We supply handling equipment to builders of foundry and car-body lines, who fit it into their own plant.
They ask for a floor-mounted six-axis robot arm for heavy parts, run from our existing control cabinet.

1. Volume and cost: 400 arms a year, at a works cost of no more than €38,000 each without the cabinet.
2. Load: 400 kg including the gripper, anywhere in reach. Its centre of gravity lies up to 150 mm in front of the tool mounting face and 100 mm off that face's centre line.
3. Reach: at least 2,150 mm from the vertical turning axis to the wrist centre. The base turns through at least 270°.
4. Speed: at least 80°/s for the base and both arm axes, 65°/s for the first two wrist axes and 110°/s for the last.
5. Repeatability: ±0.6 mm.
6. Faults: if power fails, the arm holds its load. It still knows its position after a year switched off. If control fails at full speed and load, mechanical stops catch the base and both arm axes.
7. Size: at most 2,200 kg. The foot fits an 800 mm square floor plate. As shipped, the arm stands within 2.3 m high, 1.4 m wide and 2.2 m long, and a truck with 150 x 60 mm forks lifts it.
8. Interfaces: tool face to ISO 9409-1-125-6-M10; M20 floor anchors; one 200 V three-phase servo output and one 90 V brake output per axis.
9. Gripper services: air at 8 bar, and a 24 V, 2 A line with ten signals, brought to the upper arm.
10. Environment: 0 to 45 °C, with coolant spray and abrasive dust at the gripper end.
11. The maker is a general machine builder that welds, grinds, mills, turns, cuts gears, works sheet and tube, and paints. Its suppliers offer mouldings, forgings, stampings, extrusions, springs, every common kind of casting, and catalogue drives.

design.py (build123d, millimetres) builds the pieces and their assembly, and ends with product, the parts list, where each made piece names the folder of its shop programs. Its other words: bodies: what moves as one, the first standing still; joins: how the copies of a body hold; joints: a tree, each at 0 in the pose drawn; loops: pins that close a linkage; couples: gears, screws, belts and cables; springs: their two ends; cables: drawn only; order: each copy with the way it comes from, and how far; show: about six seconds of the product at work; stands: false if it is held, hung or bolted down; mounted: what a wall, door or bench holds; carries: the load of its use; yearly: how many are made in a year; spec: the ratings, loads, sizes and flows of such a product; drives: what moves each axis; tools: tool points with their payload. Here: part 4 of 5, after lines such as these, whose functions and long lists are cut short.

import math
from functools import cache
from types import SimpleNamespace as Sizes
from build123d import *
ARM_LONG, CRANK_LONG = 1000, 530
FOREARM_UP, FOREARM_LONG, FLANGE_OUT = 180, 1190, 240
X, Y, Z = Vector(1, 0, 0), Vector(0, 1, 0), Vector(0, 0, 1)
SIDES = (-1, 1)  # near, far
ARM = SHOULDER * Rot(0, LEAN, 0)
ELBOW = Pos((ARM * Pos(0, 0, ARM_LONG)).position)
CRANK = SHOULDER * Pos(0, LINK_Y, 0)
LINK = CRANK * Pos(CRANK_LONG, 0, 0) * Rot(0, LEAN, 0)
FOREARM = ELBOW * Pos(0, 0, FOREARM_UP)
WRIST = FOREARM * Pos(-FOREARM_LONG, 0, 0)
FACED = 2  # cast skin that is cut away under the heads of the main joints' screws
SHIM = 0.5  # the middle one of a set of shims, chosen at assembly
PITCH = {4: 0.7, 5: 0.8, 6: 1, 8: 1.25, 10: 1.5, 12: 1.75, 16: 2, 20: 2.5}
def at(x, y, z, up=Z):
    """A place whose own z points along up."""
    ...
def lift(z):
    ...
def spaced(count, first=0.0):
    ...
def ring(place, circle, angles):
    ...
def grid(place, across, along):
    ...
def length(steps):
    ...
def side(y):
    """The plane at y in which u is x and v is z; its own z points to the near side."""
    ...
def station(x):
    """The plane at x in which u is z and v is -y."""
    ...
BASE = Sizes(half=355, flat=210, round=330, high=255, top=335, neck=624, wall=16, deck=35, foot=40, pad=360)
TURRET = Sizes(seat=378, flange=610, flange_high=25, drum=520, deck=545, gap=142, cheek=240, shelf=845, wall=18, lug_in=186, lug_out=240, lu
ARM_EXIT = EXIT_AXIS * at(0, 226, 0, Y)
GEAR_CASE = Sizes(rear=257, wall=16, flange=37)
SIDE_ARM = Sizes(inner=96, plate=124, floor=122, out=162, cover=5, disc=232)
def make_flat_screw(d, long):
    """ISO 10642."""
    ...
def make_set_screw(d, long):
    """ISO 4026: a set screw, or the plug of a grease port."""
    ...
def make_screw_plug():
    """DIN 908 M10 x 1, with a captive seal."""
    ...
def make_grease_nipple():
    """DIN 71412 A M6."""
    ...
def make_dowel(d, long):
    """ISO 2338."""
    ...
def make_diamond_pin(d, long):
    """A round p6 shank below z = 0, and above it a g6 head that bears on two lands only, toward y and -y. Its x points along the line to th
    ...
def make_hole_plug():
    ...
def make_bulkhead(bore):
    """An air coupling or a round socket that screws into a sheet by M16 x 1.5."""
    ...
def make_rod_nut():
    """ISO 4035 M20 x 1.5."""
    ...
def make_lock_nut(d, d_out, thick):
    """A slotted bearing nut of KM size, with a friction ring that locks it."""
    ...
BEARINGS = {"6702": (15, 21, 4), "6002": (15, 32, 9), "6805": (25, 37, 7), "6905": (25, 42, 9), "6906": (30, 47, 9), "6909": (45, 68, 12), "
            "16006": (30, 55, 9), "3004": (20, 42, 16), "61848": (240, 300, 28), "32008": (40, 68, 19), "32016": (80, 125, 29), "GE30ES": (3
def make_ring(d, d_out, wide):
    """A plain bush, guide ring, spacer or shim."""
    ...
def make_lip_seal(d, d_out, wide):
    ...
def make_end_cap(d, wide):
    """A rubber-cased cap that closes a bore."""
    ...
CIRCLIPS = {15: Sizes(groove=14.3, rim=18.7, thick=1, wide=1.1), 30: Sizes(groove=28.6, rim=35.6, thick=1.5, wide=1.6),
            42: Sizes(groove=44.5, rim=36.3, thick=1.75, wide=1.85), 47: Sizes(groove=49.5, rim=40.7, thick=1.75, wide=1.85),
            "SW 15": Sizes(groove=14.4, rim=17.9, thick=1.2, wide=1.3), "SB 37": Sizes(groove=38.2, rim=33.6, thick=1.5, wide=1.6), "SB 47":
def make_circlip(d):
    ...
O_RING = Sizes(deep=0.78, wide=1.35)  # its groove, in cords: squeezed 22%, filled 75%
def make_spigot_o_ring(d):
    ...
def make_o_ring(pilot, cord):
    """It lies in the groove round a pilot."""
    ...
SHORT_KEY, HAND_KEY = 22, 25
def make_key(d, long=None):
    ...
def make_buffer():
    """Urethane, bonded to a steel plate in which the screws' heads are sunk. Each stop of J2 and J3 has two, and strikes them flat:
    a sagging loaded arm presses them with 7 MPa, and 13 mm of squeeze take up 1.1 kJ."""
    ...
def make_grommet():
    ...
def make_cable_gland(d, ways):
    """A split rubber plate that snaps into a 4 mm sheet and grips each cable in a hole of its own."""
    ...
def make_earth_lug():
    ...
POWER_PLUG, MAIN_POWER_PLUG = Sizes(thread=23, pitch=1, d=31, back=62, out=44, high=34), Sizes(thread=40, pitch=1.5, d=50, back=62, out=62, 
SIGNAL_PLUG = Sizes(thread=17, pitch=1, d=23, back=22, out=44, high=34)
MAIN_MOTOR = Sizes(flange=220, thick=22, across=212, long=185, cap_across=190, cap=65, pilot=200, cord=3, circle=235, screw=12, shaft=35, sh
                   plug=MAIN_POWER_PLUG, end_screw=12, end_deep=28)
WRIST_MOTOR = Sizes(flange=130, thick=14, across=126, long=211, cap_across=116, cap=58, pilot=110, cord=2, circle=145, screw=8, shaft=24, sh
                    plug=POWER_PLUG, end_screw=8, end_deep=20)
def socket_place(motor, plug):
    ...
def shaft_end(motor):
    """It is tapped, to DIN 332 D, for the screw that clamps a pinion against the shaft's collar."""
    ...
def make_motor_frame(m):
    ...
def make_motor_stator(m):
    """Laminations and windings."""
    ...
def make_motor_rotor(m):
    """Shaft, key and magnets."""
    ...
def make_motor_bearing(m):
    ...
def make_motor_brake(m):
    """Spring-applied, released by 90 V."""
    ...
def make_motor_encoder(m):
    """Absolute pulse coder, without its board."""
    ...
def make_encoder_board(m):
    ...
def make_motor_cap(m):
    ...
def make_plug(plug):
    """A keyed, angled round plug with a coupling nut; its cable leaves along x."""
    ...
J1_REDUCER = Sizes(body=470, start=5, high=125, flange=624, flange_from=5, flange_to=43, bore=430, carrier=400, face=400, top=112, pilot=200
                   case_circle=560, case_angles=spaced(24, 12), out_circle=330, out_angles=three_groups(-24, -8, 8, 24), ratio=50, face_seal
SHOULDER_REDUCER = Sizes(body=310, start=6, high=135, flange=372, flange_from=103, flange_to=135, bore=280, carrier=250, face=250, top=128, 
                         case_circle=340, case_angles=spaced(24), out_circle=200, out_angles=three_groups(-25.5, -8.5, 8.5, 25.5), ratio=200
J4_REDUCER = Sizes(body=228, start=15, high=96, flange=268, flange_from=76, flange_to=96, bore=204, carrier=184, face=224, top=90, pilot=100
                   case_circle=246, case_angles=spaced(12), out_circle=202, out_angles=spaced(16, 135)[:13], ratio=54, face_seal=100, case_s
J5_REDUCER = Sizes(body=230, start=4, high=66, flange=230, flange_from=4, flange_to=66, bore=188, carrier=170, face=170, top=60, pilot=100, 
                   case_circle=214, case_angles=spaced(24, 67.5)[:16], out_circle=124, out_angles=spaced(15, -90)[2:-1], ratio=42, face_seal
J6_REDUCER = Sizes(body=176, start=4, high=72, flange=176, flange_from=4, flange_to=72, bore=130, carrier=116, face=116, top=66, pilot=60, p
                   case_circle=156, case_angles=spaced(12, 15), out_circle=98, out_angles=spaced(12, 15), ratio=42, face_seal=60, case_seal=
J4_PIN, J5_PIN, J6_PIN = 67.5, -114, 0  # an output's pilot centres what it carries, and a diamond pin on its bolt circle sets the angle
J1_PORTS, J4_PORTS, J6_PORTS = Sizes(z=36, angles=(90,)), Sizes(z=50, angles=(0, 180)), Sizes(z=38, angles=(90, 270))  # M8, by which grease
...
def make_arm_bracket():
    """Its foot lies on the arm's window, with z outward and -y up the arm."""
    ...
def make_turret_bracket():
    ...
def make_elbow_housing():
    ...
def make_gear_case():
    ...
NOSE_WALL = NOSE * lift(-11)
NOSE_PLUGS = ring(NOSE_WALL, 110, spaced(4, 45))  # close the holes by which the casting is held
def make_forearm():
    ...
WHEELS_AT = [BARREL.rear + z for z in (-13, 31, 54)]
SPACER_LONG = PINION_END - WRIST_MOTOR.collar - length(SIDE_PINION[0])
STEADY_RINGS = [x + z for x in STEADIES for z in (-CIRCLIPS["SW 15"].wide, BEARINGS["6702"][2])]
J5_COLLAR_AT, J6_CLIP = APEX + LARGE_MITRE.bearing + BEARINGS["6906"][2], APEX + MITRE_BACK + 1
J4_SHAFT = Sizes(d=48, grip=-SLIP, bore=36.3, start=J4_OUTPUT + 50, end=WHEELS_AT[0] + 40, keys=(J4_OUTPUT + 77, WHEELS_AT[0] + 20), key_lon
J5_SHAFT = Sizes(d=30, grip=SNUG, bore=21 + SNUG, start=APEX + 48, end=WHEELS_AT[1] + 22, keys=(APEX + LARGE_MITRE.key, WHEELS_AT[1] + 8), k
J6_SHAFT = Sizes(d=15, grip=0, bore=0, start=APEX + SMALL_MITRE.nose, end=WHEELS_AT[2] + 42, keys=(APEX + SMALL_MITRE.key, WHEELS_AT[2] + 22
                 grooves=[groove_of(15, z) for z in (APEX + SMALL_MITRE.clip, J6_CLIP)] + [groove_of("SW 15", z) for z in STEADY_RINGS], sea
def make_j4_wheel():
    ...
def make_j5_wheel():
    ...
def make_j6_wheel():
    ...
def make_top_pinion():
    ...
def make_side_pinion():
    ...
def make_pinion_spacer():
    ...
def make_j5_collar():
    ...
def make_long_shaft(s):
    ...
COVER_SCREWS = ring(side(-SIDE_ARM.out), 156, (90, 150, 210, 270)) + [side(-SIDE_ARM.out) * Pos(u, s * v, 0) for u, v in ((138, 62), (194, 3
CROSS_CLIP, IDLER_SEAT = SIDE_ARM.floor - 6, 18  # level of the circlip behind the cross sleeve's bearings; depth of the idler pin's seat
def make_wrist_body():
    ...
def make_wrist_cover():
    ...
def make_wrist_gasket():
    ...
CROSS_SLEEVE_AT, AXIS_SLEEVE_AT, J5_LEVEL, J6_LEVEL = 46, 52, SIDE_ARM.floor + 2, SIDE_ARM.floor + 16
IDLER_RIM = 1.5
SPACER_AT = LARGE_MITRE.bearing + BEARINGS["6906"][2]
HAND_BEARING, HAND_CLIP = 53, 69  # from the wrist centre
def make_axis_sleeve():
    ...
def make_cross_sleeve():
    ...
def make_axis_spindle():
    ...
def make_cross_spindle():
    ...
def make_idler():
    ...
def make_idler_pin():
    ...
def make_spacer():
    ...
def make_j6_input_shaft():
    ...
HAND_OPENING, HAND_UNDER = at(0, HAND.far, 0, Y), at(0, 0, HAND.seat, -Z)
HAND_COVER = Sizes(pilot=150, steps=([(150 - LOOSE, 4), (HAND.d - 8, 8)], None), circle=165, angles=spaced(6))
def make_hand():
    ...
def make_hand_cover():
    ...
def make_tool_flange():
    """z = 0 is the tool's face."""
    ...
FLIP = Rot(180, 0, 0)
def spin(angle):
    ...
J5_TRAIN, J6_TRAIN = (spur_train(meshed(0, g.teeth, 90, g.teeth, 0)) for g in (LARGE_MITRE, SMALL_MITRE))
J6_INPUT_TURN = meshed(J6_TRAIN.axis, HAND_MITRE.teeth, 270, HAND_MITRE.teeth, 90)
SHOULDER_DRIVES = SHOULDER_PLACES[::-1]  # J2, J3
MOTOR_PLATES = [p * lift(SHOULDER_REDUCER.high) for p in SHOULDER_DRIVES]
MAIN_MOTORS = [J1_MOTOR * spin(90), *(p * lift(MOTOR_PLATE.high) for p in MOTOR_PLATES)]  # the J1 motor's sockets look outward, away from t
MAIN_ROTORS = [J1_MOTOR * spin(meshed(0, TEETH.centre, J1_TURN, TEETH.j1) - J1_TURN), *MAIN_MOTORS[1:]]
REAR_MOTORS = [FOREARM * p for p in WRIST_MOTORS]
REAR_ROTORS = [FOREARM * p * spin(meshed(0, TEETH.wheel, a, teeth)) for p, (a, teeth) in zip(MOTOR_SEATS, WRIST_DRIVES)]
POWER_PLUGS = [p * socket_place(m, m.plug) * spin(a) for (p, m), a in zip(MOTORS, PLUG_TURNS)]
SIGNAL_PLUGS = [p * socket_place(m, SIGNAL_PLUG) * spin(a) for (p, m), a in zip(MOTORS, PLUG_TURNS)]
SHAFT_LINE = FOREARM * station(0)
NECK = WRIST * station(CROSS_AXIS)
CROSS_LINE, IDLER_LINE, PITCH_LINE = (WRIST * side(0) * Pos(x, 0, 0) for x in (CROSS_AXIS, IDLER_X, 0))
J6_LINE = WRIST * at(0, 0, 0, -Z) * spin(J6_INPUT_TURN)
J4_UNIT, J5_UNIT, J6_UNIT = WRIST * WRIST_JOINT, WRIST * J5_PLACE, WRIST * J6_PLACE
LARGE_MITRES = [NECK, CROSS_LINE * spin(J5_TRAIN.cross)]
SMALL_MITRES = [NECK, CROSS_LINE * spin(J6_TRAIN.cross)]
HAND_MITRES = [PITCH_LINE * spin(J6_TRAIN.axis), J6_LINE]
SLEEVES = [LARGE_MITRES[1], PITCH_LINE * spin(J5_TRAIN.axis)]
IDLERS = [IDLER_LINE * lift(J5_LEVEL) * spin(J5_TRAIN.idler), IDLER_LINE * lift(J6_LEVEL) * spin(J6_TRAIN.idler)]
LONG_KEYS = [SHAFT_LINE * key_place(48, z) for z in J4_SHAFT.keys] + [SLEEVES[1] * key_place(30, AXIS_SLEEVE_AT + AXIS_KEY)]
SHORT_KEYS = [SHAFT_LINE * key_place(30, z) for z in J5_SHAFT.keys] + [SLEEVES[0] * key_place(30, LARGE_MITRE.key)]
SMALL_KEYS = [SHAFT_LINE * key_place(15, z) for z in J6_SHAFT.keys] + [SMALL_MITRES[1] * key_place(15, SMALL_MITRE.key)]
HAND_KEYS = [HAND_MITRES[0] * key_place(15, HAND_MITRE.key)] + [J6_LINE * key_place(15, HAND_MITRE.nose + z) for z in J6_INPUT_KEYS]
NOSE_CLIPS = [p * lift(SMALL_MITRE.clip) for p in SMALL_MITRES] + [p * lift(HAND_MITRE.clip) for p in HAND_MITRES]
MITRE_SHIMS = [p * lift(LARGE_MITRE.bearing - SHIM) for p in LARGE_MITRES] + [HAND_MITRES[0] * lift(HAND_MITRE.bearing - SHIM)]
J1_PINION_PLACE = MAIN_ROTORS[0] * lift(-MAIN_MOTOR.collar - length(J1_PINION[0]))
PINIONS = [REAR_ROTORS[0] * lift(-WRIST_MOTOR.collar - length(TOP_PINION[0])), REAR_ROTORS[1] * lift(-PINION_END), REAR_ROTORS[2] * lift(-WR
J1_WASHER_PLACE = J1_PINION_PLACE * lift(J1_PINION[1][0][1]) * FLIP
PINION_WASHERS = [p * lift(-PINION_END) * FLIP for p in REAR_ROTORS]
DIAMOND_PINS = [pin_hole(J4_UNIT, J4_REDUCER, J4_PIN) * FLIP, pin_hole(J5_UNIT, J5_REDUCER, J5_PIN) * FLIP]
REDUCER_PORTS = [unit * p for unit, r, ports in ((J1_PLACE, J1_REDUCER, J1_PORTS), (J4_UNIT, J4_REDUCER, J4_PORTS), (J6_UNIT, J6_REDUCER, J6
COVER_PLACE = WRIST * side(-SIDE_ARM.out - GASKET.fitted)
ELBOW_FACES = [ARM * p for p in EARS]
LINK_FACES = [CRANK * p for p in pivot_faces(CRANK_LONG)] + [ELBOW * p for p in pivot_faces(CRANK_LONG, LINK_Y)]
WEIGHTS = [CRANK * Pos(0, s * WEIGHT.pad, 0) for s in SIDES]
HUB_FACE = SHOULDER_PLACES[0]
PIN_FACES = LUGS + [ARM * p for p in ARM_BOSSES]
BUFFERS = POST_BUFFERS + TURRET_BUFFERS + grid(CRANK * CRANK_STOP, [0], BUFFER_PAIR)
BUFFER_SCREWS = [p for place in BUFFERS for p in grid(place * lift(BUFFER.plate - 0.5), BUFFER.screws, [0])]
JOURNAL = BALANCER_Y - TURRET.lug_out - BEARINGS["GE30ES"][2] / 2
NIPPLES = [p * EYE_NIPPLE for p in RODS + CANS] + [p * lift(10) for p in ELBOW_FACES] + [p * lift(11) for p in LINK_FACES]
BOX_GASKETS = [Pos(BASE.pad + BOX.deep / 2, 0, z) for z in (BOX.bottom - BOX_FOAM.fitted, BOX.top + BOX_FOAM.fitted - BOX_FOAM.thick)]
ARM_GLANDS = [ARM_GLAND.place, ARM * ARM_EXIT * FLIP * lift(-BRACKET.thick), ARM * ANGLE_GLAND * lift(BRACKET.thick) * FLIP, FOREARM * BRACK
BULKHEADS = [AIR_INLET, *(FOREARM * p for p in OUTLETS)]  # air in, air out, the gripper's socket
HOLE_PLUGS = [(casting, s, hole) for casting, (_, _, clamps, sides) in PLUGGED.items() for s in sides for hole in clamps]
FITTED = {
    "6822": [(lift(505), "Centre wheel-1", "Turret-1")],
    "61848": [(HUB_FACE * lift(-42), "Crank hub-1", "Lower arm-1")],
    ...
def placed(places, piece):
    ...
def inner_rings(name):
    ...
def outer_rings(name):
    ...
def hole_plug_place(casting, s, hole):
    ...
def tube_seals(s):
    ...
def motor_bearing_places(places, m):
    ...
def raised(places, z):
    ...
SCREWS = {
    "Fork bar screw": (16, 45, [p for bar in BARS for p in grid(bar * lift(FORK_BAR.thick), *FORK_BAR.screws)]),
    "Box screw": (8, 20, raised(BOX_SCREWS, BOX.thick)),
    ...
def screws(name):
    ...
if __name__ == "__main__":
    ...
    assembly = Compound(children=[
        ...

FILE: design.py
        make_connector_box(),  # Connector box-1
        make_connector_panel(),  # Connector panel-1
        *placed(BOX_GASKETS, make_box_gasket()),  # Box gasket
        *placed(grid(station(BASE.pad + BOX.deep), [0], [s * LIP.y for s in SIDES]), make_lip_gasket()),  # Lip gasket
        HATCH_PLACE * make_hatch_gasket(),  # Hatch gasket-1
        *placed(BULKHEADS[:2], make_bulkhead(8)),  # Air coupling
        BULKHEADS[2] * make_bulkhead(12),  # Tool socket-1
        *placed(HARNESS_SOCKETS, make_harness_socket()),  # Harness socket
        EARTH * lift(BOX.thick) * make_earth_lug(),  # Earth lug-1
        *placed([BASE_GLAND, lift(TURRET.deck + BRIDGE.over + BRIDGE.thick) * FLIP], make_cable_gland(BOX.cable_d, MAIN_WAYS)),  # Main gland
        HATCH_PLACE * lift(GASKET.fitted) * make_battery_hatch(),  # Battery hatch-1
        BATTERY * make_battery_holder(),  # Battery holder-1
        *placed(CELLS, make_cell()),  # Cell
        *placed(BUFFERS, make_buffer()),  # Buffer
        TUBE_PLACE * lift(-10) * make_cable_tube(),  # Cable tube-1
        TUBE_PLACE * lift(-O_RING.deep) * make_spigot_o_ring(90),  # Tube O-ring-1
        J1_PLACE * make_reducer_case(J1_REDUCER),  # J1 reducer case-1
        J1_PLACE * make_reducer_carrier(J1_REDUCER),  # J1 reducer carrier-1
        J1_PLACE * make_reducer_input(J1_REDUCER),  # J1 reducer input-1
        *placed(disc_places(J1_PLACE, J1_REDUCER), make_reducer_disc(J1_REDUCER)),  # J1 reducer disc
        *placed(bearing_places(J1_PLACE, J1_REDUCER), make_reducer_bearing(J1_REDUCER)),  # J1 reducer bearing
        J1_PLACE * make_reducer_seal(J1_REDUCER),  # J1 reducer seal-1
        J1_PLACE * make_o_ring(J1_REDUCER.face_seal, J1_REDUCER.cord),  # J1 reducer O-ring-1
        J1_PLACE * case_joint(J1_REDUCER) * make_case_o_ring(J1_REDUCER),  # J1 reducer case O-ring-1
        WHEEL_PLACE * make_centre_wheel(),  # Centre wheel-1
        J1_PINION_PLACE * make_j1_pinion(),  # J1 pinion-1
        J1_WASHER_PLACE * make_ring(*J1_WASHER),  # J1 pinion washer-1
        *placed(raised(REDUCER_PORTS, -1), make_set_screw(8, 10)),  # Reducer plug
        lift(524) * make_lip_seal(90, 110, 12),  # Tube seal-1
        make_turret(),  # Turret-1
        *placed(raised(DECK_PORTS, -2), make_set_screw(12, 12)),  # Turret plug
        *placed(BRIDGE_FEET, make_ring(8.4, 15, BRIDGE.over)),  # Bridge spacer
        BRIDGE_PLACE * make_cable_bridge(),  # Cable bridge-1
        ARM_GLAND.place * make_turret_bracket(),  # Turret bracket-1
        *placed(ARM_GLANDS, make_cable_gland(ARM_GLAND.d, ARM_WAYS)),  # Arm gland

        *placed([hole_plug_place(*plug) for plug in HOLE_PLUGS] + raised(FLANGE_CLAMPS, TURRET.flange_high + FACED), make_hole_plug()),  # Hole plug
        *placed(WINDOWS, make_side_cover()),  # Side cover
        *placed(PLATE_PLACES, make_cable_plate()),  # Cable plate
        *placed([p * PLATE_GROMMET for p in PLATE_PLACES], make_grommet()),  # Grommet
        *placed(SHOULDER_DRIVES, make_reducer_case(SHOULDER_REDUCER)),  # Shoulder reducer case
        *placed(SHOULDER_DRIVES, make_reducer_carrier(SHOULDER_REDUCER)),  # Shoulder reducer carrier
        *placed(SHOULDER_DRIVES, make_reducer_input(SHOULDER_REDUCER)),  # Shoulder reducer input
        *placed([p for unit in SHOULDER_DRIVES for p in disc_places(unit, SHOULDER_REDUCER)], make_reducer_disc(SHOULDER_REDUCER)),  # Shoulder reducer disc
        *placed([p for unit in SHOULDER_DRIVES for p in bearing_places(unit, SHOULDER_REDUCER)], make_reducer_bearing(SHOULDER_REDUCER)),  # Shoulder reducer bearing
        *placed(SHOULDER_DRIVES, make_reducer_seal(SHOULDER_REDUCER)),  # Shoulder reducer seal
        *placed(SHOULDER_DRIVES, make_o_ring(SHOULDER_REDUCER.face_seal, SHOULDER_REDUCER.cord)),  # Shoulder reducer O-ring
        *placed([p * case_joint(SHOULDER_REDUCER) for p in SHOULDER_DRIVES], make_case_o_ring(SHOULDER_REDUCER)),  # Shoulder reducer case O-ring
        *placed(MOTOR_PLATES, make_motor_plate()),  # Motor plate
        *placed([plate * p for plate in MOTOR_PLATES for p in PLATE_PORTS], make_set_screw(10, 10)),  # Shoulder plug
        *placed(MAIN_MOTORS, make_motor_frame(MAIN_MOTOR)),  # Main motor frame
        *placed(MAIN_MOTORS, make_motor_stator(MAIN_MOTOR)),  # Main motor stator
        *placed(MAIN_ROTORS, make_motor_rotor(MAIN_MOTOR)),  # Main motor rotor
        *placed(motor_bearing_places(MAIN_MOTORS, MAIN_MOTOR), make_motor_bearing(MAIN_MOTOR)),  # Main motor bearing
        *placed(MAIN_MOTORS, make_motor_brake(MAIN_MOTOR)),  # Main motor brake
        *placed(MAIN_MOTORS, make_motor_encoder(MAIN_MOTOR)),  # Main motor encoder
        *placed(MAIN_MOTORS, make_encoder_board(MAIN_MOTOR)),  # Main motor encoder board
        *placed(MAIN_MOTORS, make_motor_cap(MAIN_MOTOR)),  # Main motor cap
        *placed(MAIN_MOTORS, make_o_ring(MAIN_MOTOR.pilot, MAIN_MOTOR.cord)),  # Main motor O-ring
        *placed(POWER_PLUGS[:3], make_plug(MAIN_POWER_PLUG)),  # Main power plug
        *placed(POWER_PLUGS[3:], make_plug(POWER_PLUG)),  # Power plug
        *placed(SIGNAL_PLUGS, make_plug(SIGNAL_PLUG)),  # Signal plug
        ARM * make_lower_arm(),  # Lower arm-1
        CRANK * make_crank(),  # Crank-1
        HUB_FACE * lift(-length(CRANK_HUB[0])) * make_crank_hub(),  # Crank hub-1
        *placed(ring(HUB_FACE * lift(-0.5), SHOULDER_REDUCER.out_circle, HUB_SCREWS), make_flat_screw(10, 70)),  # Hub screw
        HUB_FACE * lift(-17) * make_end_cap(100, 10),  # Hub end cap-1
        HUB_FACE * lift(-53) * make_lip_seal(240, NEAR_RING.seal, 8),  # Inner hub seal-1
        HUB_FACE * lift(-3) * FLIP * make_lip_seal(250, 300, 10),  # Outer hub seal-1
        ARM * RING_PORT * lift(-2.5) * make_set_screw(RING_THREAD.d, 10),  # Ring plug-1
        ARM * ARM_EXIT * make_arm_bracket(),  # Arm bracket-1
        *placed(NIPPLES, make_grease_nipple()),  # Grease nipple
        *placed([CRANK * p * lift(-20) for p in WEIGHT_DOWELS], make_dowel(16, 40)),  # Weight dowel
        WEIGHTS[0] * make_near_weight(),  # Near weight-1
        WEIGHTS[1] * make_far_weight(),  # Far weight-1
        LINK * make_link(),  # Link-1
        *placed([LINK * at(0, length(LINK_PIN[0]) / 2, z, -Y) for z in (0, ARM_LONG)], make_link_pin()),  # Link pin
        *placed(raised(LINK_FACES, -32), make_lip_seal(42, 52, 4)),  # Link seal
        *placed(raised(LINK_FACES, -4), make_lock_nut(40, 58, 9)),  # Link nut
        *placed(raised(LINK_FACES, -3), make_link_cap()),  # Link cap
        ELBOW * side(length(ELBOW_PIN[0]) / 2) * make_elbow_pin(),  # Elbow pin-1
        *placed(raised(ELBOW_FACES, -73), make_lip_seal(85, 110, 12)),  # Elbow seal
        *placed(raised(ELBOW_FACES, -26), make_lock_nut(80, 105, 15)),  # Elbow nut
        *placed(raised(ELBOW_FACES, -4), make_elbow_cap()),  # Elbow cap
        *placed(raised(PIN_FACES, -BALANCER_PIN[0][0][1]), make_balancer_pin()),  # Balancer pin
        *placed(raised(PIN_FACES, JOURNAL + 22), make_retainer()),  # Retainer
        *placed(RODS + CANS, make_balancer_eye()),  # Balancer eye
        *placed([p * EYE_CLIP for p in RODS + CANS] + [CROSS_LINE * lift(CROSS_CLIP)], make_circlip(47)),  # Bore circlip
        *placed(raised(CANS, CAN.eye - length(CAN_HEAD[0][:2])), make_can_head()),  # Can head
        *placed(raised(CANS, CAN.eye + 12), make_can_tube()),  # Can tube
        *placed(raised(CANS, SPRING_SEAT - END_PILOT), make_can_end()),  # Can end
        *placed(raised(CAN_PINS, -CAN_PIN.long - 0.5), make_dowel(CAN_PIN.d, CAN_PIN.long)),  # Can pin
        *placed(raised(CANS, SPRING_SEAT - END_PILOT), make_ring(*ROD_BUSH)),  # Rod bush
        *placed(raised(CANS, SPRING_SEAT - END_PILOT + ROD_BUSH[2] + 1), make_lip_seal(*ROD_WIPER)),  # Rod wiper
        *placed(raised(CANS, SPRING_SEAT - SPRING_LONG), make_spring(OUTER_SPRING)),  # Outer spring
        *placed(raised(CANS, SPRING_SEAT - SPRING_LONG), make_spring(INNER_SPRING)),  # Inner spring
        *placed(raised(RODS, ROD_FROM), make_rod()),  # Rod
        *placed(raised(RODS, CAN.eye), make_rod_nut()),  # Rod nut
        *placed(raised(RODS, PISTON_AT), make_piston()),  # Piston
        *placed(raised(RODS, PISTON_AT + PISTON_GROOVE[1]), make_ring(PISTON_GROOVE[0], PISTON_GROOVE[0] + 5, 9.7)),  # Guide ring
        ELBOW * make_elbow_housing(),  # Elbow housing-1
        FOREARM * make_gear_case(),  # Gear case-1
        *placed([FOREARM * p for p in OIL_PORTS], make_set_screw(16, 16)),  # Gear case plug
        FOREARM * CASE_JOINT * lift(O_RING.deep) * make_spigot_o_ring(CASE_PILOT),  # Gear case O-ring-1
        FOREARM * station(GEAR_CASE.rear - GEAR_CASE.wall + 9) * make_ring(35, 41.8, WHEEL_SHIM),  # Wheel shim-1
        FOREARM * BRACKET_PLACE * make_cable_bracket(),  # Cable bracket-1
        *placed([FOREARM * p for p in WALL_PLUGS + NOSE_PLUGS], make_set_screw(8, 10)),  # Wall plug
        *placed([FOREARM * CASE_JOINT * lift(-22), FOREARM * NOSE_WALL * lift(-9)], make_lip_seal(48, 72, 7)),  # Shaft seal
        FOREARM * make_forearm(),  # Forearm-1
        *placed(REAR_MOTORS, make_motor_frame(WRIST_MOTOR)),  # Wrist motor frame
        *placed(REAR_MOTORS, make_motor_stator(WRIST_MOTOR)),  # Wrist motor stator
        *placed(REAR_ROTORS, make_motor_rotor(WRIST_MOTOR)),  # Wrist motor rotor
        *placed(motor_bearing_places(REAR_MOTORS, WRIST_MOTOR), make_motor_bearing(WRIST_MOTOR)),  # Wrist motor bearing
        *placed(REAR_MOTORS, make_motor_brake(WRIST_MOTOR)),  # Wrist motor brake
        *placed(REAR_MOTORS, make_motor_encoder(WRIST_MOTOR)),  # Wrist motor encoder
        *placed(REAR_MOTORS, make_encoder_board(WRIST_MOTOR)),  # Wrist motor encoder board
        *placed(REAR_MOTORS, make_motor_cap(WRIST_MOTOR)),  # Wrist motor cap
        *placed(REAR_MOTORS, make_o_ring(WRIST_MOTOR.pilot, WRIST_MOTOR.cord)),  # Wrist motor O-ring
        PINIONS[0] * make_top_pinion(),  # Top pinion-1
        *placed(PINIONS[1:], make_side_pinion()),  # Side pinion
        *placed(raised(REAR_ROTORS[1:], -WRIST_MOTOR.collar - SPACER_LONG), make_pinion_spacer()),  # Pinion spacer
        *placed(PINION_WASHERS, make_ring(*PINION_WASHER)),  # Pinion washer
        NECK * MITRE_SET_SCREW * make_set_screw(6, 8),  # Set screw-1
        FOREARM * ROOT_DOWEL * lift(-10) * make_dowel(10, 20),  # Dowel-1
        *placed(DIAMOND_PINS, make_diamond_pin(10, 20)),  # Diamond pin
        SHAFT_LINE * lift(WHEELS_AT[0]) * make_j4_wheel(),  # J4 wheel-1
        SHAFT_LINE * lift(WHEELS_AT[1]) * make_j5_wheel(),  # J5 wheel-1
        SHAFT_LINE * lift(WHEELS_AT[2]) * make_j6_wheel(),  # J6 wheel-1
        SHAFT_LINE * make_long_shaft(J4_SHAFT),  # J4 shaft-1
        SHAFT_LINE * make_long_shaft(J5_SHAFT),  # J5 shaft-1
        SHAFT_LINE * make_long_shaft(J6_SHAFT),  # J6 shaft-1
        *placed([SHAFT_LINE * lift(z) for z in STEADY_RINGS], make_circlip("SW 15")),  # Steady ring
        *placed(tube_seals(J4_SHAFT), make_lip_seal(*J4_SHAFT.seal)),  # J4 tube seal
        *placed(tube_seals(J5_SHAFT), make_lip_seal(*J5_SHAFT.seal)),  # J5 tube seal
        SHAFT_LINE * lift(J5_COLLAR_AT) * make_j5_collar(),  # J5 collar-1
        NECK * lift(LARGE_MITRE.bearing) * FLIP * make_circlip("SB 47"),  # Carrier snap ring-1
        NECK * lift(SMALL_MITRE.bearing) * FLIP * make_circlip("SB 37"),  # Mitre snap ring-1
        NECK * lift(MITRE_BACK) * make_ring(15.1, 28, 1),  # Mitre washer-1
        *placed(LONG_KEYS, make_key(30)),  # Long key
        *placed(SHORT_KEYS, make_key(30, SHORT_KEY)),  # Short key
        *placed([*NOSE_CLIPS, SHAFT_LINE * lift(J6_CLIP)], make_circlip(15)),  # Mitre circlip
        *placed(raised(NOSE_CLIPS, CIRCLIPS[15].thick), make_ring(15.1, 21, SHIM)),  # Nose shim
        *placed(raised(SMALL_MITRES, SMALL_MITRE.bearing - SHIM), make_ring(25.1, 28, SHIM)),  # Small mitre shim
        *placed(MITRE_SHIMS, make_ring(30.1, 35, SHIM)),  # Mitre shim
        *placed(SMALL_KEYS, make_key(15)),  # Small key
        *placed(HAND_KEYS, make_key(15, HAND_KEY)),  # Hand key
        J4_UNIT * make_reducer_case(J4_REDUCER),  # J4 reducer case-1
        J4_UNIT * make_reducer_carrier(J4_REDUCER),  # J4 reducer carrier-1
        J4_UNIT * make_reducer_input(J4_REDUCER),  # J4 reducer input-1
        *placed(disc_places(J4_UNIT, J4_REDUCER), make_reducer_disc(J4_REDUCER)),  # J4 reducer disc
        *placed(bearing_places(J4_UNIT, J4_REDUCER), make_reducer_bearing(J4_REDUCER)),  # J4 reducer bearing
        J4_UNIT * make_reducer_seal(J4_REDUCER),  # J4 reducer seal-1
        J4_UNIT * make_o_ring(J4_REDUCER.face_seal, J4_REDUCER.cord),  # J4 reducer O-ring-1
        J4_UNIT * case_joint(J4_REDUCER) * make_case_o_ring(J4_REDUCER),  # J4 reducer case O-ring-1
        WRIST * make_wrist_body(),  # Wrist body-1
        WRIST * side(-SIDE_ARM.out) * make_wrist_gasket(),  # Wrist gasket-1
        COVER_PLACE * make_wrist_cover(),  # Wrist cover-1
        *placed([WRIST * p * lift(GASKET.fitted + SIDE_ARM.cover) for p in COVER_SCREWS], make_flat_screw(5, 16)),  # Wrist cover screw
        *placed([COVER_PLACE * lift(SIDE_ARM.cover), WRIST * HAND_OPENING * lift(8)], make_screw_plug()),  # Wrist plug
        *placed(LARGE_MITRES, make_mitre_gear(LARGE_MITRE)),  # Large mitre gear
        *placed(SMALL_MITRES, make_mitre_gear(SMALL_MITRE)),  # Small mitre gear
        *placed(HAND_MITRES, make_mitre_gear(HAND_MITRE)),  # Hand mitre gear
        SLEEVES[0] * lift(CROSS_SLEEVE_AT) * make_cross_sleeve(),  # Cross sleeve-1
        SLEEVES[1] * lift(AXIS_SLEEVE_AT) * make_axis_sleeve(),  # Axis sleeve-1
        SMALL_MITRES[1] * lift(SMALL_MITRE.nose) * make_cross_spindle(),  # Cross spindle-1
        HAND_MITRES[0] * lift(HAND_MITRE.nose) * make_axis_spindle(),  # Axis spindle-1
        CROSS_LINE * lift(SPACER_AT) * make_spacer(),  # Spacer-1
        IDLER_LINE * lift(SIDE_ARM.floor - IDLER_SEAT) * make_idler_pin(),  # Idler pin-1
        IDLER_LINE * lift(J6_LEVEL + 12 - IDLER_RIM) * make_circlip(30),  # Idler circlip-1
        *placed(IDLERS, make_idler()),  # Idler
        IDLER_LINE * lift(J5_LEVEL + 12 - IDLER_RIM) * make_ring(30.1, 35, 5),  # Idler shim-1
        J5_UNIT * make_reducer_case(J5_REDUCER),  # J5 reducer case-1
        J5_UNIT * make_reducer_carrier(J5_REDUCER),  # J5 reducer carrier-1
        J5_UNIT * spin(J5_TRAIN.axis) * make_reducer_input(J5_REDUCER),  # J5 reducer input-1
        *placed(disc_places(J5_UNIT, J5_REDUCER), make_reducer_disc(J5_REDUCER)),  # J5 reducer disc
        *placed(bearing_places(J5_UNIT, J5_REDUCER), make_reducer_bearing(J5_REDUCER)),  # J5 reducer bearing
        J5_UNIT * make_reducer_seal(J5_REDUCER),  # J5 reducer seal-1
        J5_UNIT * make_o_ring(J5_REDUCER.face_seal, J5_REDUCER.cord),  # J5 reducer O-ring-1
        J5_UNIT * case_joint(J5_REDUCER) * make_case_o_ring(J5_REDUCER),  # J5 reducer case O-ring-1
        WRIST * make_hand(),  # Hand-1
        WRIST * HAND_OPENING * lift(-4) * make_hand_cover(),  # Hand cover-1
        WRIST * HAND_OPENING * lift(-O_RING.deep) * make_spigot_o_ring(HAND_COVER.pilot),  # Hand O-ring-1
        J6_LINE * lift(HAND_MITRE.nose) * make_j6_input_shaft(),  # J6 input shaft-1
        J6_LINE * lift(HAND_BEARING - 2) * make_ring(20.1, 26, 2),  # Input shim-1
        J6_LINE * lift(HAND_CLIP) * make_circlip(42),  # Hand circlip-1
        J6_UNIT * make_reducer_case(J6_REDUCER),  # J6 reducer case-1
        J6_UNIT * make_reducer_carrier(J6_REDUCER),  # J6 reducer carrier-1
        J6_UNIT * spin(-J6_INPUT_TURN) * make_reducer_input(J6_REDUCER),  # J6 reducer input-1
        *placed(disc_places(J6_UNIT, J6_REDUCER), make_reducer_disc(J6_REDUCER)),  # J6 reducer disc
        *placed(bearing_places(J6_UNIT, J6_REDUCER), make_reducer_bearing(J6_REDUCER)),  # J6 reducer bearing
        J6_UNIT * make_reducer_seal(J6_REDUCER),  # J6 reducer seal-1
        J6_UNIT * make_o_ring(J6_REDUCER.face_seal, J6_REDUCER.cord),  # J6 reducer O-ring-1
        J6_UNIT * case_joint(J6_REDUCER) * make_case_o_ring(J6_REDUCER),  # J6 reducer case O-ring-1
        WRIST * lift(-FLANGE_OUT) * make_tool_flange(),  # Tool flange-1
        WRIST * lift(6.5 - FLANGE_OUT) * make_end_cap(40, 7),  # Flange end cap-1
        pin_hole(J6_UNIT, J6_REDUCER, J6_PIN) * FLIP * make_diamond_pin(6, 16),  # Flange diamond pin-1
        *inner_rings("6822"),  # Bearing 6822 inner ring
        *outer_rings("6822"),  # Bearing 6822 outer ring
        *inner_rings("61848"),  # Bearing 61848 inner ring
        *outer_rings("61848"),  # Bearing 61848 outer ring
        *inner_rings("32016"),  # Bearing 32016 inner ring
        *outer_rings("32016"),  # Bearing 32016 outer ring
        *inner_rings("32008"),  # Bearing 32008 inner ring
        *outer_rings("32008"),  # Bearing 32008 outer ring
        *inner_rings("GE30ES"),  # Bearing GE30ES inner ring
        *outer_rings("GE30ES"),  # Bearing GE30ES outer ring
        *inner_rings("6912"),  # Bearing 6912 inner ring
        *outer_rings("6912"),  # Bearing 6912 outer ring
        *inner_rings("6909"),  # Bearing 6909 inner ring
        *outer_rings("6909"),  # Bearing 6909 outer ring
        *inner_rings("6905"),  # Bearing 6905 inner ring
        *outer_rings("6905"),  # Bearing 6905 outer ring
        *inner_rings("16006"),  # Bearing 16006 inner ring
        *outer_rings("16006"),  # Bearing 16006 outer ring
        *inner_rings("3004"),  # Bearing 3004 inner ring
        *outer_rings("3004"),  # Bearing 3004 outer ring
        *inner_rings("6906"),  # Bearing 6906 inner ring
        *outer_rings("6906"),  # Bearing 6906 outer ring
        *inner_rings("6805"),  # Bearing 6805 inner ring
        *outer_rings("6805"),  # Bearing 6805 outer ring
        *inner_rings("6702"),  # Bearing 6702 inner ring
        *outer_rings("6702"),  # Bearing 6702 outer ring
        *inner_rings("6002"),  # Bearing 6002 inner ring
        *outer_rings("6002"),  # Bearing 6002 outer ring
        *screws("Fork bar screw"),  # Fork bar screw
        *screws("Box screw"),  # Box screw
        *screws("Earth screw"),  # Earth screw
        *screws("Panel screw"),  # Panel screw
        *screws("Hatch screw"),  # Hatch screw
        *screws("Post screw"),  # Post screw
        *screws("Socket screw"),  # Socket screw
        *screws("Battery screw"),  # Battery screw
        *placed(BUFFER_SCREWS, make_flat_screw(8, 16)),  # Buffer screw
        *screws("Tube screw"),  # Tube screw
        *screws("J1 carrier screw"),  # J1 carrier screw
        *screws("Wheel screw"),  # Wheel screw
        *screws("J1 pinion screw"),  # J1 pinion screw
        *screws("Turret screw"),  # Turret screw
        *screws("Turret bracket screw"),  # Turret bracket screw
        *screws("Bridge screw"),  # Bridge screw
        *screws("Side cover screw"),  # Side cover screw
        *screws("Cable plate screw"),  # Cable plate screw
        *screws("J2 carrier screw"),  # J2 carrier screw
        *screws("J3 carrier screw"),  # J3 carrier screw
        *screws("Shoulder screw"),  # Shoulder screw
        *screws("Main motor screw"),  # Main motor screw
        *screws("Weight screw"),  # Weight screw
        *screws("Elbow cap screw"),  # Elbow cap screw
        *screws("Link cap screw"),  # Link cap screw
        *screws("Retainer screw"),  # Retainer screw
        *screws("Root screw"),  # Root screw
        *screws("Gear case screw"),  # Gear case screw
        *screws("Pinion screw"),  # Pinion screw
        *screws("Wrist motor screw"),  # Wrist motor screw
        *screws("Bracket screw"),  # Bracket screw
        *screws("Arm bracket screw"),  # Arm bracket screw
        *screws("Pad screw"),  # Pad screw
        *screws("Drum screw"),  # Drum screw
        *screws("Wrist screw"),  # Wrist screw
        *screws("J5 case screw"),  # J5 case screw
        *screws("J5 neck screw"),  # J5 neck screw
        *screws("Hand screw"),  # Hand screw
        *screws("Hand cover screw"),  # Hand cover screw
        *screws("J6 case screw"),  # J6 case screw
        *screws("Flange screw"),  # Flange screw
    ])


# ---------------------------------------------------------------- pieces
YELLOW, GREY, ORANGE, BLACK, RED = "#f2d000 paint", "#3a3b40 paint", "#d9782a paint", "black paint", "#a8283a plastic"
IRON, DUCTILE, MILD, TUBING, C45, ALLOY, GEAR_STEEL = "cast iron", "ductile iron", "mild steel S235", "structural steel S355", "steel C45", "alloy steel 42CrMo4", "case-hardening steel 16MnCr5"
MADE = {
    "Base": (IRON, GREY), "Fork bar": (TUBING, GREY), "Fork pocket": (TUBING, ORANGE), "Connector box": (MILD, GREY), "Connector panel": (MILD, GREY), "Cable tube": (TUBING, "steel"),
    "Centre wheel": (GEAR_STEEL, "steel"), "J1 pinion": (GEAR_STEEL, "steel"), "Turret": (DUCTILE, YELLOW), "Side cover": (MILD, BLACK), "Cable plate": (MILD, YELLOW), "Motor plate": (IRON, YELLOW),
    "Lower arm": (DUCTILE, YELLOW), "Crank": (DUCTILE, YELLOW), "Crank hub": (C45, "steel"), "Near weight": ("cast steel", YELLOW), "Far weight": ("cast steel", YELLOW), "Link": (DUCTILE, YELLOW),
    "Link pin": (ALLOY, "steel"), "Link cap": (C45, "blackened steel"), "Elbow pin": (ALLOY, "steel"), "Elbow cap": (C45, "blackened steel"),
    "Balancer pin": (ALLOY, "blackened steel"), "Retainer": (C45, "blackened steel"), "Balancer eye": (C45, YELLOW), "Can head": (TUBING, YELLOW), "Can tube": (TUBING, YELLOW), "Can end": (TUBING, YELLOW),
    "Outer spring": ("spring steel", "steel"), "Inner spring": ("spring steel", "steel"), "Rod": (ALLOY, "blackened steel"), "Piston": (C45, "steel"),
    "Elbow housing": (DUCTILE, YELLOW), "Gear case": ("aluminium A356", YELLOW), "Forearm": (DUCTILE, YELLOW), "Top pinion": (GEAR_STEEL, "steel"), "Side pinion": (GEAR_STEEL, "steel"),
    "J4 wheel": (GEAR_STEEL, "steel"), "J5 wheel": (GEAR_STEEL, "steel"), "J6 wheel": (GEAR_STEEL, "steel"), "J4 shaft": (ALLOY, "steel"), "J5 shaft": (ALLOY, "steel"), "J6 shaft": ("hardened shaft steel", "steel"),
    "Arm bracket": (MILD, YELLOW), "Wrist body": (DUCTILE, YELLOW), "Wrist cover": ("aluminium 6061-T6", YELLOW),
    "Cross sleeve": (GEAR_STEEL, "steel"), "Axis sleeve": (GEAR_STEEL, "steel"), "Cross spindle": (GEAR_STEEL, "steel"), "Axis spindle": (GEAR_STEEL, "steel"), "Spacer": (C45, "steel"), "J5 collar": (C45, "steel"),
    "Idler pin": (ALLOY, "steel"), "Idler": (GEAR_STEEL, "steel"), "Hand": (DUCTILE, YELLOW), "Hand cover": ("aluminium 6061-T6", YELLOW), "J6 input shaft": (ALLOY, "steel"), "Tool flange": (C45, "blackened steel"),
    "Battery hatch": (MILD, GREY), "Cable bridge": (MILD, YELLOW), "Cable bracket": (MILD, YELLOW), "Turret bracket": (MILD, YELLOW), "Wrist gasket": ("rubber NBR", "black rubber"),
    "Stop post": (MILD, GREY), "Pinion spacer": (C45, "steel"), "Box gasket": ("foam", "black rubber"), "Lip gasket": ("rubber NBR", "black rubber"), "Hatch gasket": ("rubber NBR", "black rubber"),
}


def xyz(point):
    return [round(c, 4) + 0.0 for c in (point.position if isinstance(point, Location) else point)]


def thread(male, d, place, long, pitch=None):
    """It runs from the place along its -z."""
    return {"male": male, "d": d, "pitch": pitch or PITCH[d], "from": xyz(place), "to": xyz(place * lift(-long))}


def holes(places, d, deep):
    return [thread(False, d, p, deep) for p in places]


def bought(name, grams, finish="steel", material="steel", threads=None):
    return {"bought": name, "grams": round(grams, 1 if grams < 2 else None), "finish": finish, "material": material, **({"threads": threads} if threads else {})}


def motor_pieces(prefix, m, name, kg):
    sockets = [thread(True, plug.thread, socket_place(m, plug) * lift(14), 12, plug.pitch) for plug in (m.plug, SIGNAL_PLUG)]
    parts = {"frame": (0.27, BLACK, "aluminium", sockets), "stator": (0.36, "copper"), "rotor": (0.2, "steel", "steel", holes([shaft_end(m)], m.end_screw, m.end_deep)), "bearing": (0.015,), "brake": (0.1,), "encoder": (0.02, "black plastic", "aluminium"),
             "encoder board": (0.002, "green plastic", "FR4"), "cap": (0.017, RED, "PBT-GF30"), "O-ring": (0.0003, "black rubber", "rubber NBR")}
    return {f"{prefix} motor {part}": bought(name, 1000 * kg * share, *rest) for part, (share, *rest) in parts.items()}


def reducer_pieces(prefix, r, finish, **threads):
    name = f"hollow cycloidal reducer {r.ratio}:1, {r.body} across, with main bearings and seals"
    metal = {part: bought(name, 1000 * kg, finish if part in ("case", "carrier") else "steel", threads=threads.get(part)) for part, kg in zip(("case", "carrier", "input", "disc", "bearing"), r.kg)}
    rubber = {"seal": bought(name, r.bore**2 / 600, "black rubber", "rubber FKM"), **{part: bought(name, d * r.cord**2 / 330, "black rubber", "rubber NBR") for part, d in (("O-ring", r.face_seal), ("case O-ring", r.case_seal))}}
    return {f"{prefix} reducer {part}": piece for part, piece in {**metal, **rubber}.items()}


def bearing_pieces(size):
    d, d_out, wide = BEARINGS[size]
    kinds = {"32016": "tapered roller bearing", "32008": "tapered roller bearing", "GE30ES": "sealed (2RS) spherical plain bearing", "3004": "double-row angular contact ball bearing",
             "6702": "sealed (2RS) deep-groove ball bearing"}
    kind = kinds.get(size, "C3 deep-groove ball bearing")
    grams = 0.0042 * (d_out**2 - d**2) * wide
    listed = size in ("6002", "6805")
    return {f"Bearing {size} {part} ring": {"bought": f"BEARING {size}"} if listed else bought(f"{kind} {size}, {d} x {d_out} x {wide}", share * grams) for part, share in (("inner", 0.5), ("outer", 0.5))}

PIECES = {
    **{name: {"folder": name.lower().replace(" ", "_"), "material": material, "finish": finish} for name, (material, finish) in MADE.items()},
    **motor_pieces("Main", MAIN_MOTOR, "AC servo motor 200 V 6 kW, 38 N m and 38 A at 1500 rpm, 90 N m peak, 3000 rpm top, with shaft seal, 90 V 42 N m brake and absolute encoder", 30),
    **motor_pieces("Wrist", WRIST_MOTOR, "AC servo motor 200 V 3 kW, 14.3 N m and 18 A at 2000 rpm, 35 N m peak, 4000 rpm top, with shaft seal, 90 V 18 N m brake and absolute encoder", 14),
    **reducer_pieces("J1", J1_REDUCER, GREY, case=holes(case_holes(lift(J1_REDUCER.flange_to), J1_REDUCER), 12, 24) + holes(case_ports(J1_REDUCER, J1_PORTS), 8, 14),
                     input=holes(ring(lift(J1_INPUT.top), J1_INPUT.circle, spaced(6)), 8, 16)),
    **reducer_pieces("Shoulder", SHOULDER_REDUCER, YELLOW),
    **reducer_pieces("J4", J4_REDUCER, YELLOW, case=holes(case_ports(J4_REDUCER, J4_PORTS), 8, 14), carrier=holes(output_holes(lift(18), J4_REDUCER), 8, 18)),
    **reducer_pieces("J5", J5_REDUCER, YELLOW, case=holes(case_holes(lift(J5_REDUCER.high), J5_REDUCER), 8, 20), carrier=holes(output_holes(lift(17), J5_REDUCER), 10, 17)),
    **reducer_pieces("J6", J6_REDUCER, YELLOW, case=holes(case_ports(J6_REDUCER, J6_PORTS), 8, 14), carrier=holes(output_holes(lift(15), J6_REDUCER), 8, 15)),
    **{name: piece for size in FITTED for name, piece in bearing_pieces(size).items()},
    **{name: {"bought": f"ISO4762 M{d}x{long}", "finish": "blackened steel"} for name, (d, long, _) in SCREWS.items()},
    "Buffer screw": {"bought": "ISO10642 M8x16", "finish": "blackened steel"},
    "Hub screw": {"bought": "ISO10642 M10x70", "finish": "blackened steel"},
    "Wrist cover screw": {"bought": "ISO10642 M5x16", "finish": "blackened steel"},
    **{name: {"bought": f"ISO4026 {size}", "finish": "blackened steel"} for name, size in
       (("Set screw", "M6x8"), ("Ring plug", "M10x10"), ("Reducer plug", "M8x10"), ("Wall plug", "M8x10"), ("Shoulder plug", "M10x10"), ("Turret plug", "M12x12"), ("Gear case plug", "M16x16"))},
    **{name: {"bought": f"ISO2338 {size}"} for name, size in (("Weight dowel", "16x40"), ("Dowel", "10x20"), ("Can pin", "6x16"))},
    **{name: bought(f"diamond locating pin {size}, hardened and ground, shank p6, head g6", grams) for name, size, grams in (("Diamond pin", "10 x 20", 10), ("Flange diamond pin", "6 x 16", 3))},
    **{name: {"bought": f"ORING {d}x2"} for name, d in (("Tube O-ring", 90), ("Gear case O-ring", CASE_PILOT), ("Hand O-ring", HAND_COVER.pilot))},
    **{name: {**bought(f"circlip {size}", grams, "blackened steel", "spring steel"), "flexible": True} for name, size, grams in
       (("Mitre circlip", "DIN 471 15 x 1", 1), ("Idler circlip", "DIN 471 30 x 1.5", 3), ("Hand circlip", "DIN 472 42 x 1.75", 6), ("Bore circlip", "DIN 472 47 x 1.75", 7),
        ("Steady ring", "SW 15 x 1.2", 0.8), ("Mitre snap ring", "SB 37 x 1.5", 3), ("Carrier snap ring", "SB 47 x 1.5", 4))},
    "Wrist plug": bought("screw plug DIN 908 M10 x 1 with captive seal", 7, "blackened steel", threads=[thread(True, 10, lift(0), 8, 1)]),
    "Rod nut": {"bought": "ISO4035 M20x1.5"},
    "Link nut": bought("self-locking bearing nut M40 x 1.5, 58 x 9", 85, threads=[thread(False, 40, lift(9), 9, 1.5)]),
    "Elbow nut": bought("self-locking bearing nut M80 x 2, 105 x 15", 400, threads=[thread(False, 80, lift(15), 15, 2)]),
    "Tube seal": bought("radial lip seal 90 x 110 x 12", 55, "black rubber", "rubber NBR"),
    "Elbow seal": bought("radial lip seal 85 x 110 x 12", 60, "black rubber", "rubber NBR"),
    "Link seal": bought("radial lip seal 42 x 52 x 4", 5, "black rubber", "rubber NBR"),
    "Shaft seal": bought("radial lip seal 48 x 72 x 7", 25, "black rubber", "rubber NBR"),
    "J4 tube seal": bought("radial lip seal 30 x 37 x 4", 3, "black rubber", "rubber NBR"),
    "J5 tube seal": bought("radial lip seal 15 x 21 x 3", 1, "black rubber", "rubber NBR"),
    "Inner hub seal": bought("radial lip seal 240 x 270 x 8", 130, "black rubber", "rubber NBR"),
    "Outer hub seal": bought("radial lip seal 250 x 300 x 10", 260, "black rubber", "rubber NBR"),
    "Grease nipple": bought("grease nipple DIN 71412 A M6", 3, "zinc steel", threads=[thread(True, 6, lift(0), 4)]),
    "Hole plug": bought("push-in plug for a 6.6 hole", 0.3, "#f2d000 plastic", "rubber EPDM"),
    "Hub end cap": bought("rubber-cased end cap 100 x 10", 70, "black rubber", "rubber NBR"),
    "Flange end cap": bought("rubber-cased end cap 40 x 7", 12, "black rubber", "rubber NBR"),
    "Rod bush": bought("oil-filled sintered bronze bush 32 x 40 x 25", 77, "bronze", "sintered bronze"),
    "Rod wiper": bought("rod wiper 32 x 40 x 4", 4, "black rubber", "rubber NBR"),
    "Guide ring": bought("bronze-filled PTFE guide tape 9.7 x 2.5, cut from the roll", 40, "brown plastic", "PTFE"),
    "Idler shim": bought("spacer ring 30 x 35 x 5", 10),
    "Mitre shim": bought("bearing shim 30 x 35 x 0.5, from a set in steps of 0.05", 1),
    "Small mitre shim": bought("bearing shim 25 x 28 x 0.5, from a set in steps of 0.05", 0.5),
    "Mitre washer": bought("hardened washer 15 x 28 x 1", 3),
    "Nose shim": bought("shim DIN 988 15 x 21 x 0.5, from a set in steps of 0.05", 0.7),
    "Input shim": bought("support washer 20 x 26 x 2, from a set in steps of 0.05", 3),
    "J1 pinion washer": bought("hardened shaft-end washer 13 x 44 x 5", 54),
    "Pinion washer": bought("hardened shaft-end washer 9 x 30 x 4", 20),
    "Wheel shim": bought("bearing shim 35 x 42 x 0.5", 2),
    "Bridge spacer": bought("spacer sleeve 8.4 x 15 x 30", 28),
    "Long key": bought("parallel key DIN 6885-3 A 8 x 5 x 32, 42CrMo4", 10),
    "Short key": bought("parallel key DIN 6885-3 A 8 x 5 x 22, 42CrMo4", 6),
    "Small key": bought("parallel key DIN 6885-1 A 5 x 5 x 18, 42CrMo4", 3),
    "Hand key": bought("parallel key DIN 6885-1 A 5 x 5 x 25, 42CrMo4", 4),
    "Hand mitre gear": bought("hardened and ground mitre gear, module 3, 20 teeth, bore 15, with keyway", 260),
    "Large mitre gear": bought("hardened mitre gear, module 3, 26 teeth, bore 30, with keyway, tapped hub and bearing seat", 520, threads=[thread(False, 6, MITRE_SET_SCREW, 8)]),
    "Small mitre gear": bought("hardened mitre gear, module 2.5, 20 teeth, bore 15, with keyway", 150),
    "Buffer": bought("stop buffer 90 x 40 x 30, 92 Shore A, bonded to a 6 mm steel plate", 230, "black plastic", "polyurethane"),
    "Grommet": bought("split cable grommet 28 x 40", 10, "black rubber", "rubber NBR"),
    "Main gland": bought("split cable gland plate, 90 across, for 13 cables and a hose", 70, "black rubber", "rubber NBR"),
    "Arm gland": bought("split cable gland plate, 64 across, for 7 cables and a hose", 36, "black rubber", "rubber NBR"),
    "Air coupling": bought("bulkhead air coupling M16 x 1.5 for 10 mm hose, 10 bar", 45, "brass", "brass", [thread(True, 16, lift(0), 10, 1.5)]),
    "Tool socket": bought("round panel socket M16 x 1.5, 12 poles, 24 V 3 A", 35, "nickel", "brass", [thread(True, 16, lift(0), 10, 1.5)]),
    "Earth lug": bought("ring terminal M8 for 10 mm2", 4, "tin", "copper"),
    **{name: bought(kind, grams, "black plastic", "zinc", [thread(False, plug.thread, lift(14), 12, plug.pitch)]) for name, plug, grams, kind in (
        ("Main power plug", MAIN_POWER_PLUG, 420, "angled motor plug M40, 8 poles, 630 V 70 A, 150 A peak"), ("Power plug", POWER_PLUG, 140, "angled motor plug M23, 8 poles, 630 V 30 A, 60 A peak"),
        ("Signal plug", SIGNAL_PLUG, 60, "angled encoder plug M17, 12 poles"))},
    "Harness socket": bought("heavy-duty connector 24B, panel housing with modular insert, 70 A continuous", 420, "grey paint", "aluminium"),
    "Battery holder": bought("battery holder for 4 C cells, 6 V, with leads and a 0.5 A resettable fuse", 70, "black plastic", "ABS"),
    "Cell": bought("alkaline cell LR14, 1.5 V", 68, "black plastic"),
}
PIECES["Can head"]["threads"] = [thread(True, 20, lift(20), 20, 1.5)]
PIECES["Can tube"]["threads"] = [thread(False, CAN.thread, lift(length(CAN_TUBE[0])), CAN_TUBE[1][1][1], 2)]
PIECES["Can end"]["threads"] = [thread(True, CAN.thread, lift(length(CAN_END[0][:2])), CAN_END[0][1][1], 2)]
PIECES["Rod"]["threads"] = [thread(True, 20, lift(31), 31, 1.5), thread(True, 20, lift(length(ROD[0])), 21, 1.5)]
PIECES["Piston"]["threads"] = [thread(False, 20, lift(24), 24, 1.5)]
PIECES["Balancer eye"]["threads"] = [thread(False, 20, lift(CAN.eye), EYE.thread, 1.5)]
PIECES["Wrist cover"]["threads"] = [thread(False, 10, lift(SIDE_ARM.cover), SIDE_ARM.cover, 1)]
PIECES["Hand cover"]["threads"] = [thread(False, 10, lift(12), 12, 1)]


# ---------------------------------------------------------------- what moves as one
def copies(name, *numbers):
    return [f"{name}-{k}" for k in numbers]


def run(name, count, group=0):
    """The copies of one group, where a piece is fitted in equal groups."""
    return copies(name, *range(group * count + 1, (group + 1) * count + 1))


def screw_set(name, groups=1, group=0):
    return run(name, len(SCREWS[name][2]) // groups, group)


def numbered(k, *names):
    return [f"{name}-{k}" for name in names]


def motor_shell(prefix, k):
    return numbered(k, *(f"{prefix} motor {part}" for part in ("frame", "stator", "brake", "encoder", "encoder board", "cap", "O-ring"))) + run(f"{prefix} motor bearing", 2, k - 1)


def reducer_case(prefix, k=1):
    return numbered(k, f"{prefix} reducer case", f"{prefix} reducer seal", f"{prefix} reducer case O-ring") + run(f"{prefix} reducer bearing", 2, k - 1)


def reducer_output(prefix, k=1):
    return numbered(k, f"{prefix} reducer carrier", f"{prefix} reducer O-ring") + run(f"{prefix} reducer disc", 2, k - 1)


def plugs(*axes):
    return [f"Main power plug-{k}" if k < 4 else f"Power plug-{k - 3}" for k in axes] + copies("Signal plug", *axes)


def hole_plugs(casting, sides=SIDES):
    return [f"Hole plug-{k}" for k, (owner, s, _) in enumerate(HOLE_PLUGS, 1) if owner == casting and s in sides]


def cap_nipple(kind, k):
    return f"Grease nipple-{k + (4 if kind == 'Elbow' else 6)}"


def pinion_clamp(k):
    return numbered(k, "Pinion washer", "Pinion screw")


def pivot_end(kind, k, screws_each):
    return [f"{kind} cap-{k}", cap_nipple(kind, k), *run(f"{kind} cap screw", screws_each, k - 1)]


def buffer_set(*numbers):
    return [c for k in numbers for c in (f"Buffer-{k}", *run("Buffer screw", 2, k - 1))]


def pin_set(*numbers):
    return [c for k in numbers for c in numbered(k, "Balancer pin", "Retainer", "Retainer screw")]


BODIES = {
    "base": ["Base-1", *reducer_output("J1")],
    "turret": ["Turret-1", "Tube seal-1", *reducer_case("J1"), *reducer_case("Shoulder", 1), *reducer_case("Shoulder", 2), *(c for k in (1, 2, 3) for c in motor_shell("Main", k)), *plugs(1, 2, 3),
               *(c for k in (1, 2) for c in numbered(k, "Motor plate", "Side cover", "Cable plate", "Grommet")), *pin_set(1, 2), *buffer_set(3, 4, 5, 6, 7, 8),
               "Cable bridge-1", "Main gland-2", "Turret bracket-1", "Arm gland-1", "Reducer plug-1", *run("Bridge spacer", 2), *run("Turret plug", 2), *run("Shoulder plug", 4),
               *(c for name in ("Turret screw", "Turret bracket screw", "Bridge screw", "Side cover screw", "Cable plate screw", "Shoulder screw", "Main motor screw") for c in screw_set(name))],
    "centre wheel": ["Centre wheel-1", "J1 reducer input-1", *screw_set("Wheel screw")],
    "J1 rotor": ["Main motor rotor-1", "J1 pinion-1", "J1 pinion washer-1", "J1 pinion screw-1"],
    "lower arm": ["Lower arm-1", *reducer_output("Shoulder", 1), *screw_set("J2 carrier screw"), *pin_set(3, 4), *run("Elbow seal", 2), *pivot_end("Elbow", 1, 4), *pivot_end("Elbow", 2, 4),
                  *numbered(1, "Inner hub seal", "Outer hub seal", "Ring plug", "Arm bracket"), *copies("Arm gland", 2, 3), *screw_set("Arm bracket screw")],
    "J2 rotor": ["Main motor rotor-2", "Shoulder reducer input-1"],
    "crank": ["Crank-1", "Crank hub-1", *reducer_output("Shoulder", 2), *screw_set("J3 carrier screw"), "Near weight-1", "Far weight-1", *screw_set("Weight screw"), *pivot_end("Link", 1, 3), *pivot_end("Link", 2, 3),
              "Hub end cap-1", *run("Hub screw", 3), *run("Weight dowel", 4), *buffer_set(9, 10), *run("Link seal", 2)],
    "J3 rotor": ["Main motor rotor-3", "Shoulder reducer input-2"],
    "link": ["Link-1", *run("Link pin", 2), *run("Link nut", 4)],
    **{f"{name} can": [*numbered(k + 2, "Balancer eye", "Bore circlip", "Grease nipple"), *numbered(k, "Can head", "Can tube", "Can end", "Can pin", "Rod bush", "Rod wiper", "Outer spring", "Inner spring")] for k, name in enumerate(("near", "far"), 1)},
    **{f"{name} rod": numbered(k, "Balancer eye", "Bore circlip", "Grease nipple", "Rod", "Rod nut", "Piston", "Guide ring") for k, name in enumerate(("near", "far"), 1)},
    "forearm": ["Elbow housing-1", "Forearm-1", "Gear case-1", "Elbow pin-1", *run("Elbow nut", 2), *run("Gear case plug", 4), *pivot_end("Link", 3, 3), *pivot_end("Link", 4, 3), *reducer_case("J4"), *plugs(4, 5, 6),
                *numbered(1, "Gear case O-ring", "Wheel shim", "Cable bracket", "Tool socket", "Dowel"), "Arm gland-4", "Air coupling-2", *copies("Reducer plug", 2, 3),
                *run("Link seal", 2, 1), *run("Shaft seal", 2), *run("Wall plug", 8),
                *(c for k in (1, 2, 3) for c in motor_shell("Wrist", k)), *(c for name in ("Root screw", "Gear case screw", "Wrist motor screw", "Bracket screw", "Pad screw", "Drum screw") for c in screw_set(name))],
    "J4 rotor": ["Wrist motor rotor-1", "Top pinion-1", *pinion_clamp(1)],
    "J4 shaft": ["J4 shaft-1", "J4 wheel-1", "J4 reducer input-1", *copies("Long key", 1, 2), *run("J4 tube seal", 2)],
    "wrist": ["Wrist body-1", *reducer_output("J4"), *reducer_case("J5"), *screw_set("Wrist screw"), *screw_set("J5 case screw"), *screw_set("J5 neck screw"), "Wrist cover-1", *run("Wrist cover screw", len(COVER_SCREWS)), "Wrist plug-1",
              "Wrist gasket-1", "Idler pin-1", "Idler shim-1", "Idler circlip-1", "Spacer-1", "Bore circlip-5", "Carrier snap ring-1", "Diamond pin-1"],
    "J5 rotor": ["Wrist motor rotor-2", "Side pinion-1", "Pinion spacer-1", *pinion_clamp(2)],
    "J5 wheel": ["J5 wheel-1"],
    "J5 shaft": ["J5 shaft-1", "Large mitre gear-1", "Mitre shim-1", "Set screw-1", "J5 collar-1", "Mitre snap ring-1", *copies("Short key", 1, 2), *run("J5 tube seal", 2)],
    "cross sleeve": ["Cross sleeve-1", "Large mitre gear-2", "Mitre shim-2", "Short key-3"],
    "J5 idler": ["Idler-1"],
    "axis sleeve": ["Axis sleeve-1", "J5 reducer input-1", "Long key-3"],
    "hand": ["Hand-1", "Hand cover-1", "Hand O-ring-1", "Wrist plug-2", "Hand circlip-1", "Diamond pin-2", *copies("Reducer plug", 4, 5), *reducer_output("J5"), *reducer_case("J6"),
             *(c for name in ("Hand screw", "Hand cover screw", "J6 case screw") for c in screw_set(name))],
    "J6 rotor": ["Wrist motor rotor-3", "Side pinion-2", "Pinion spacer-2", *pinion_clamp(3)],
    "J6 wheel": ["J6 wheel-1"],
    "J6 shaft": ["J6 shaft-1", *numbered(1, "Small mitre gear", "Small mitre shim", "Nose shim", "Mitre washer"), *run("Steady ring", 4), *copies("Small key", 1, 2), *copies("Mitre circlip", 1, 5)],
    "cross spindle": ["Cross spindle-1", *numbered(2, "Small mitre gear", "Small mitre shim", "Nose shim", "Mitre circlip"), "Small key-3"],
    "J6 idler": ["Idler-2"],
    "axis spindle": ["Axis spindle-1", "Hand key-1", "Nose shim-3", "Mitre circlip-3"],
    "axis mitre": ["Hand mitre gear-1", "Mitre shim-3"],
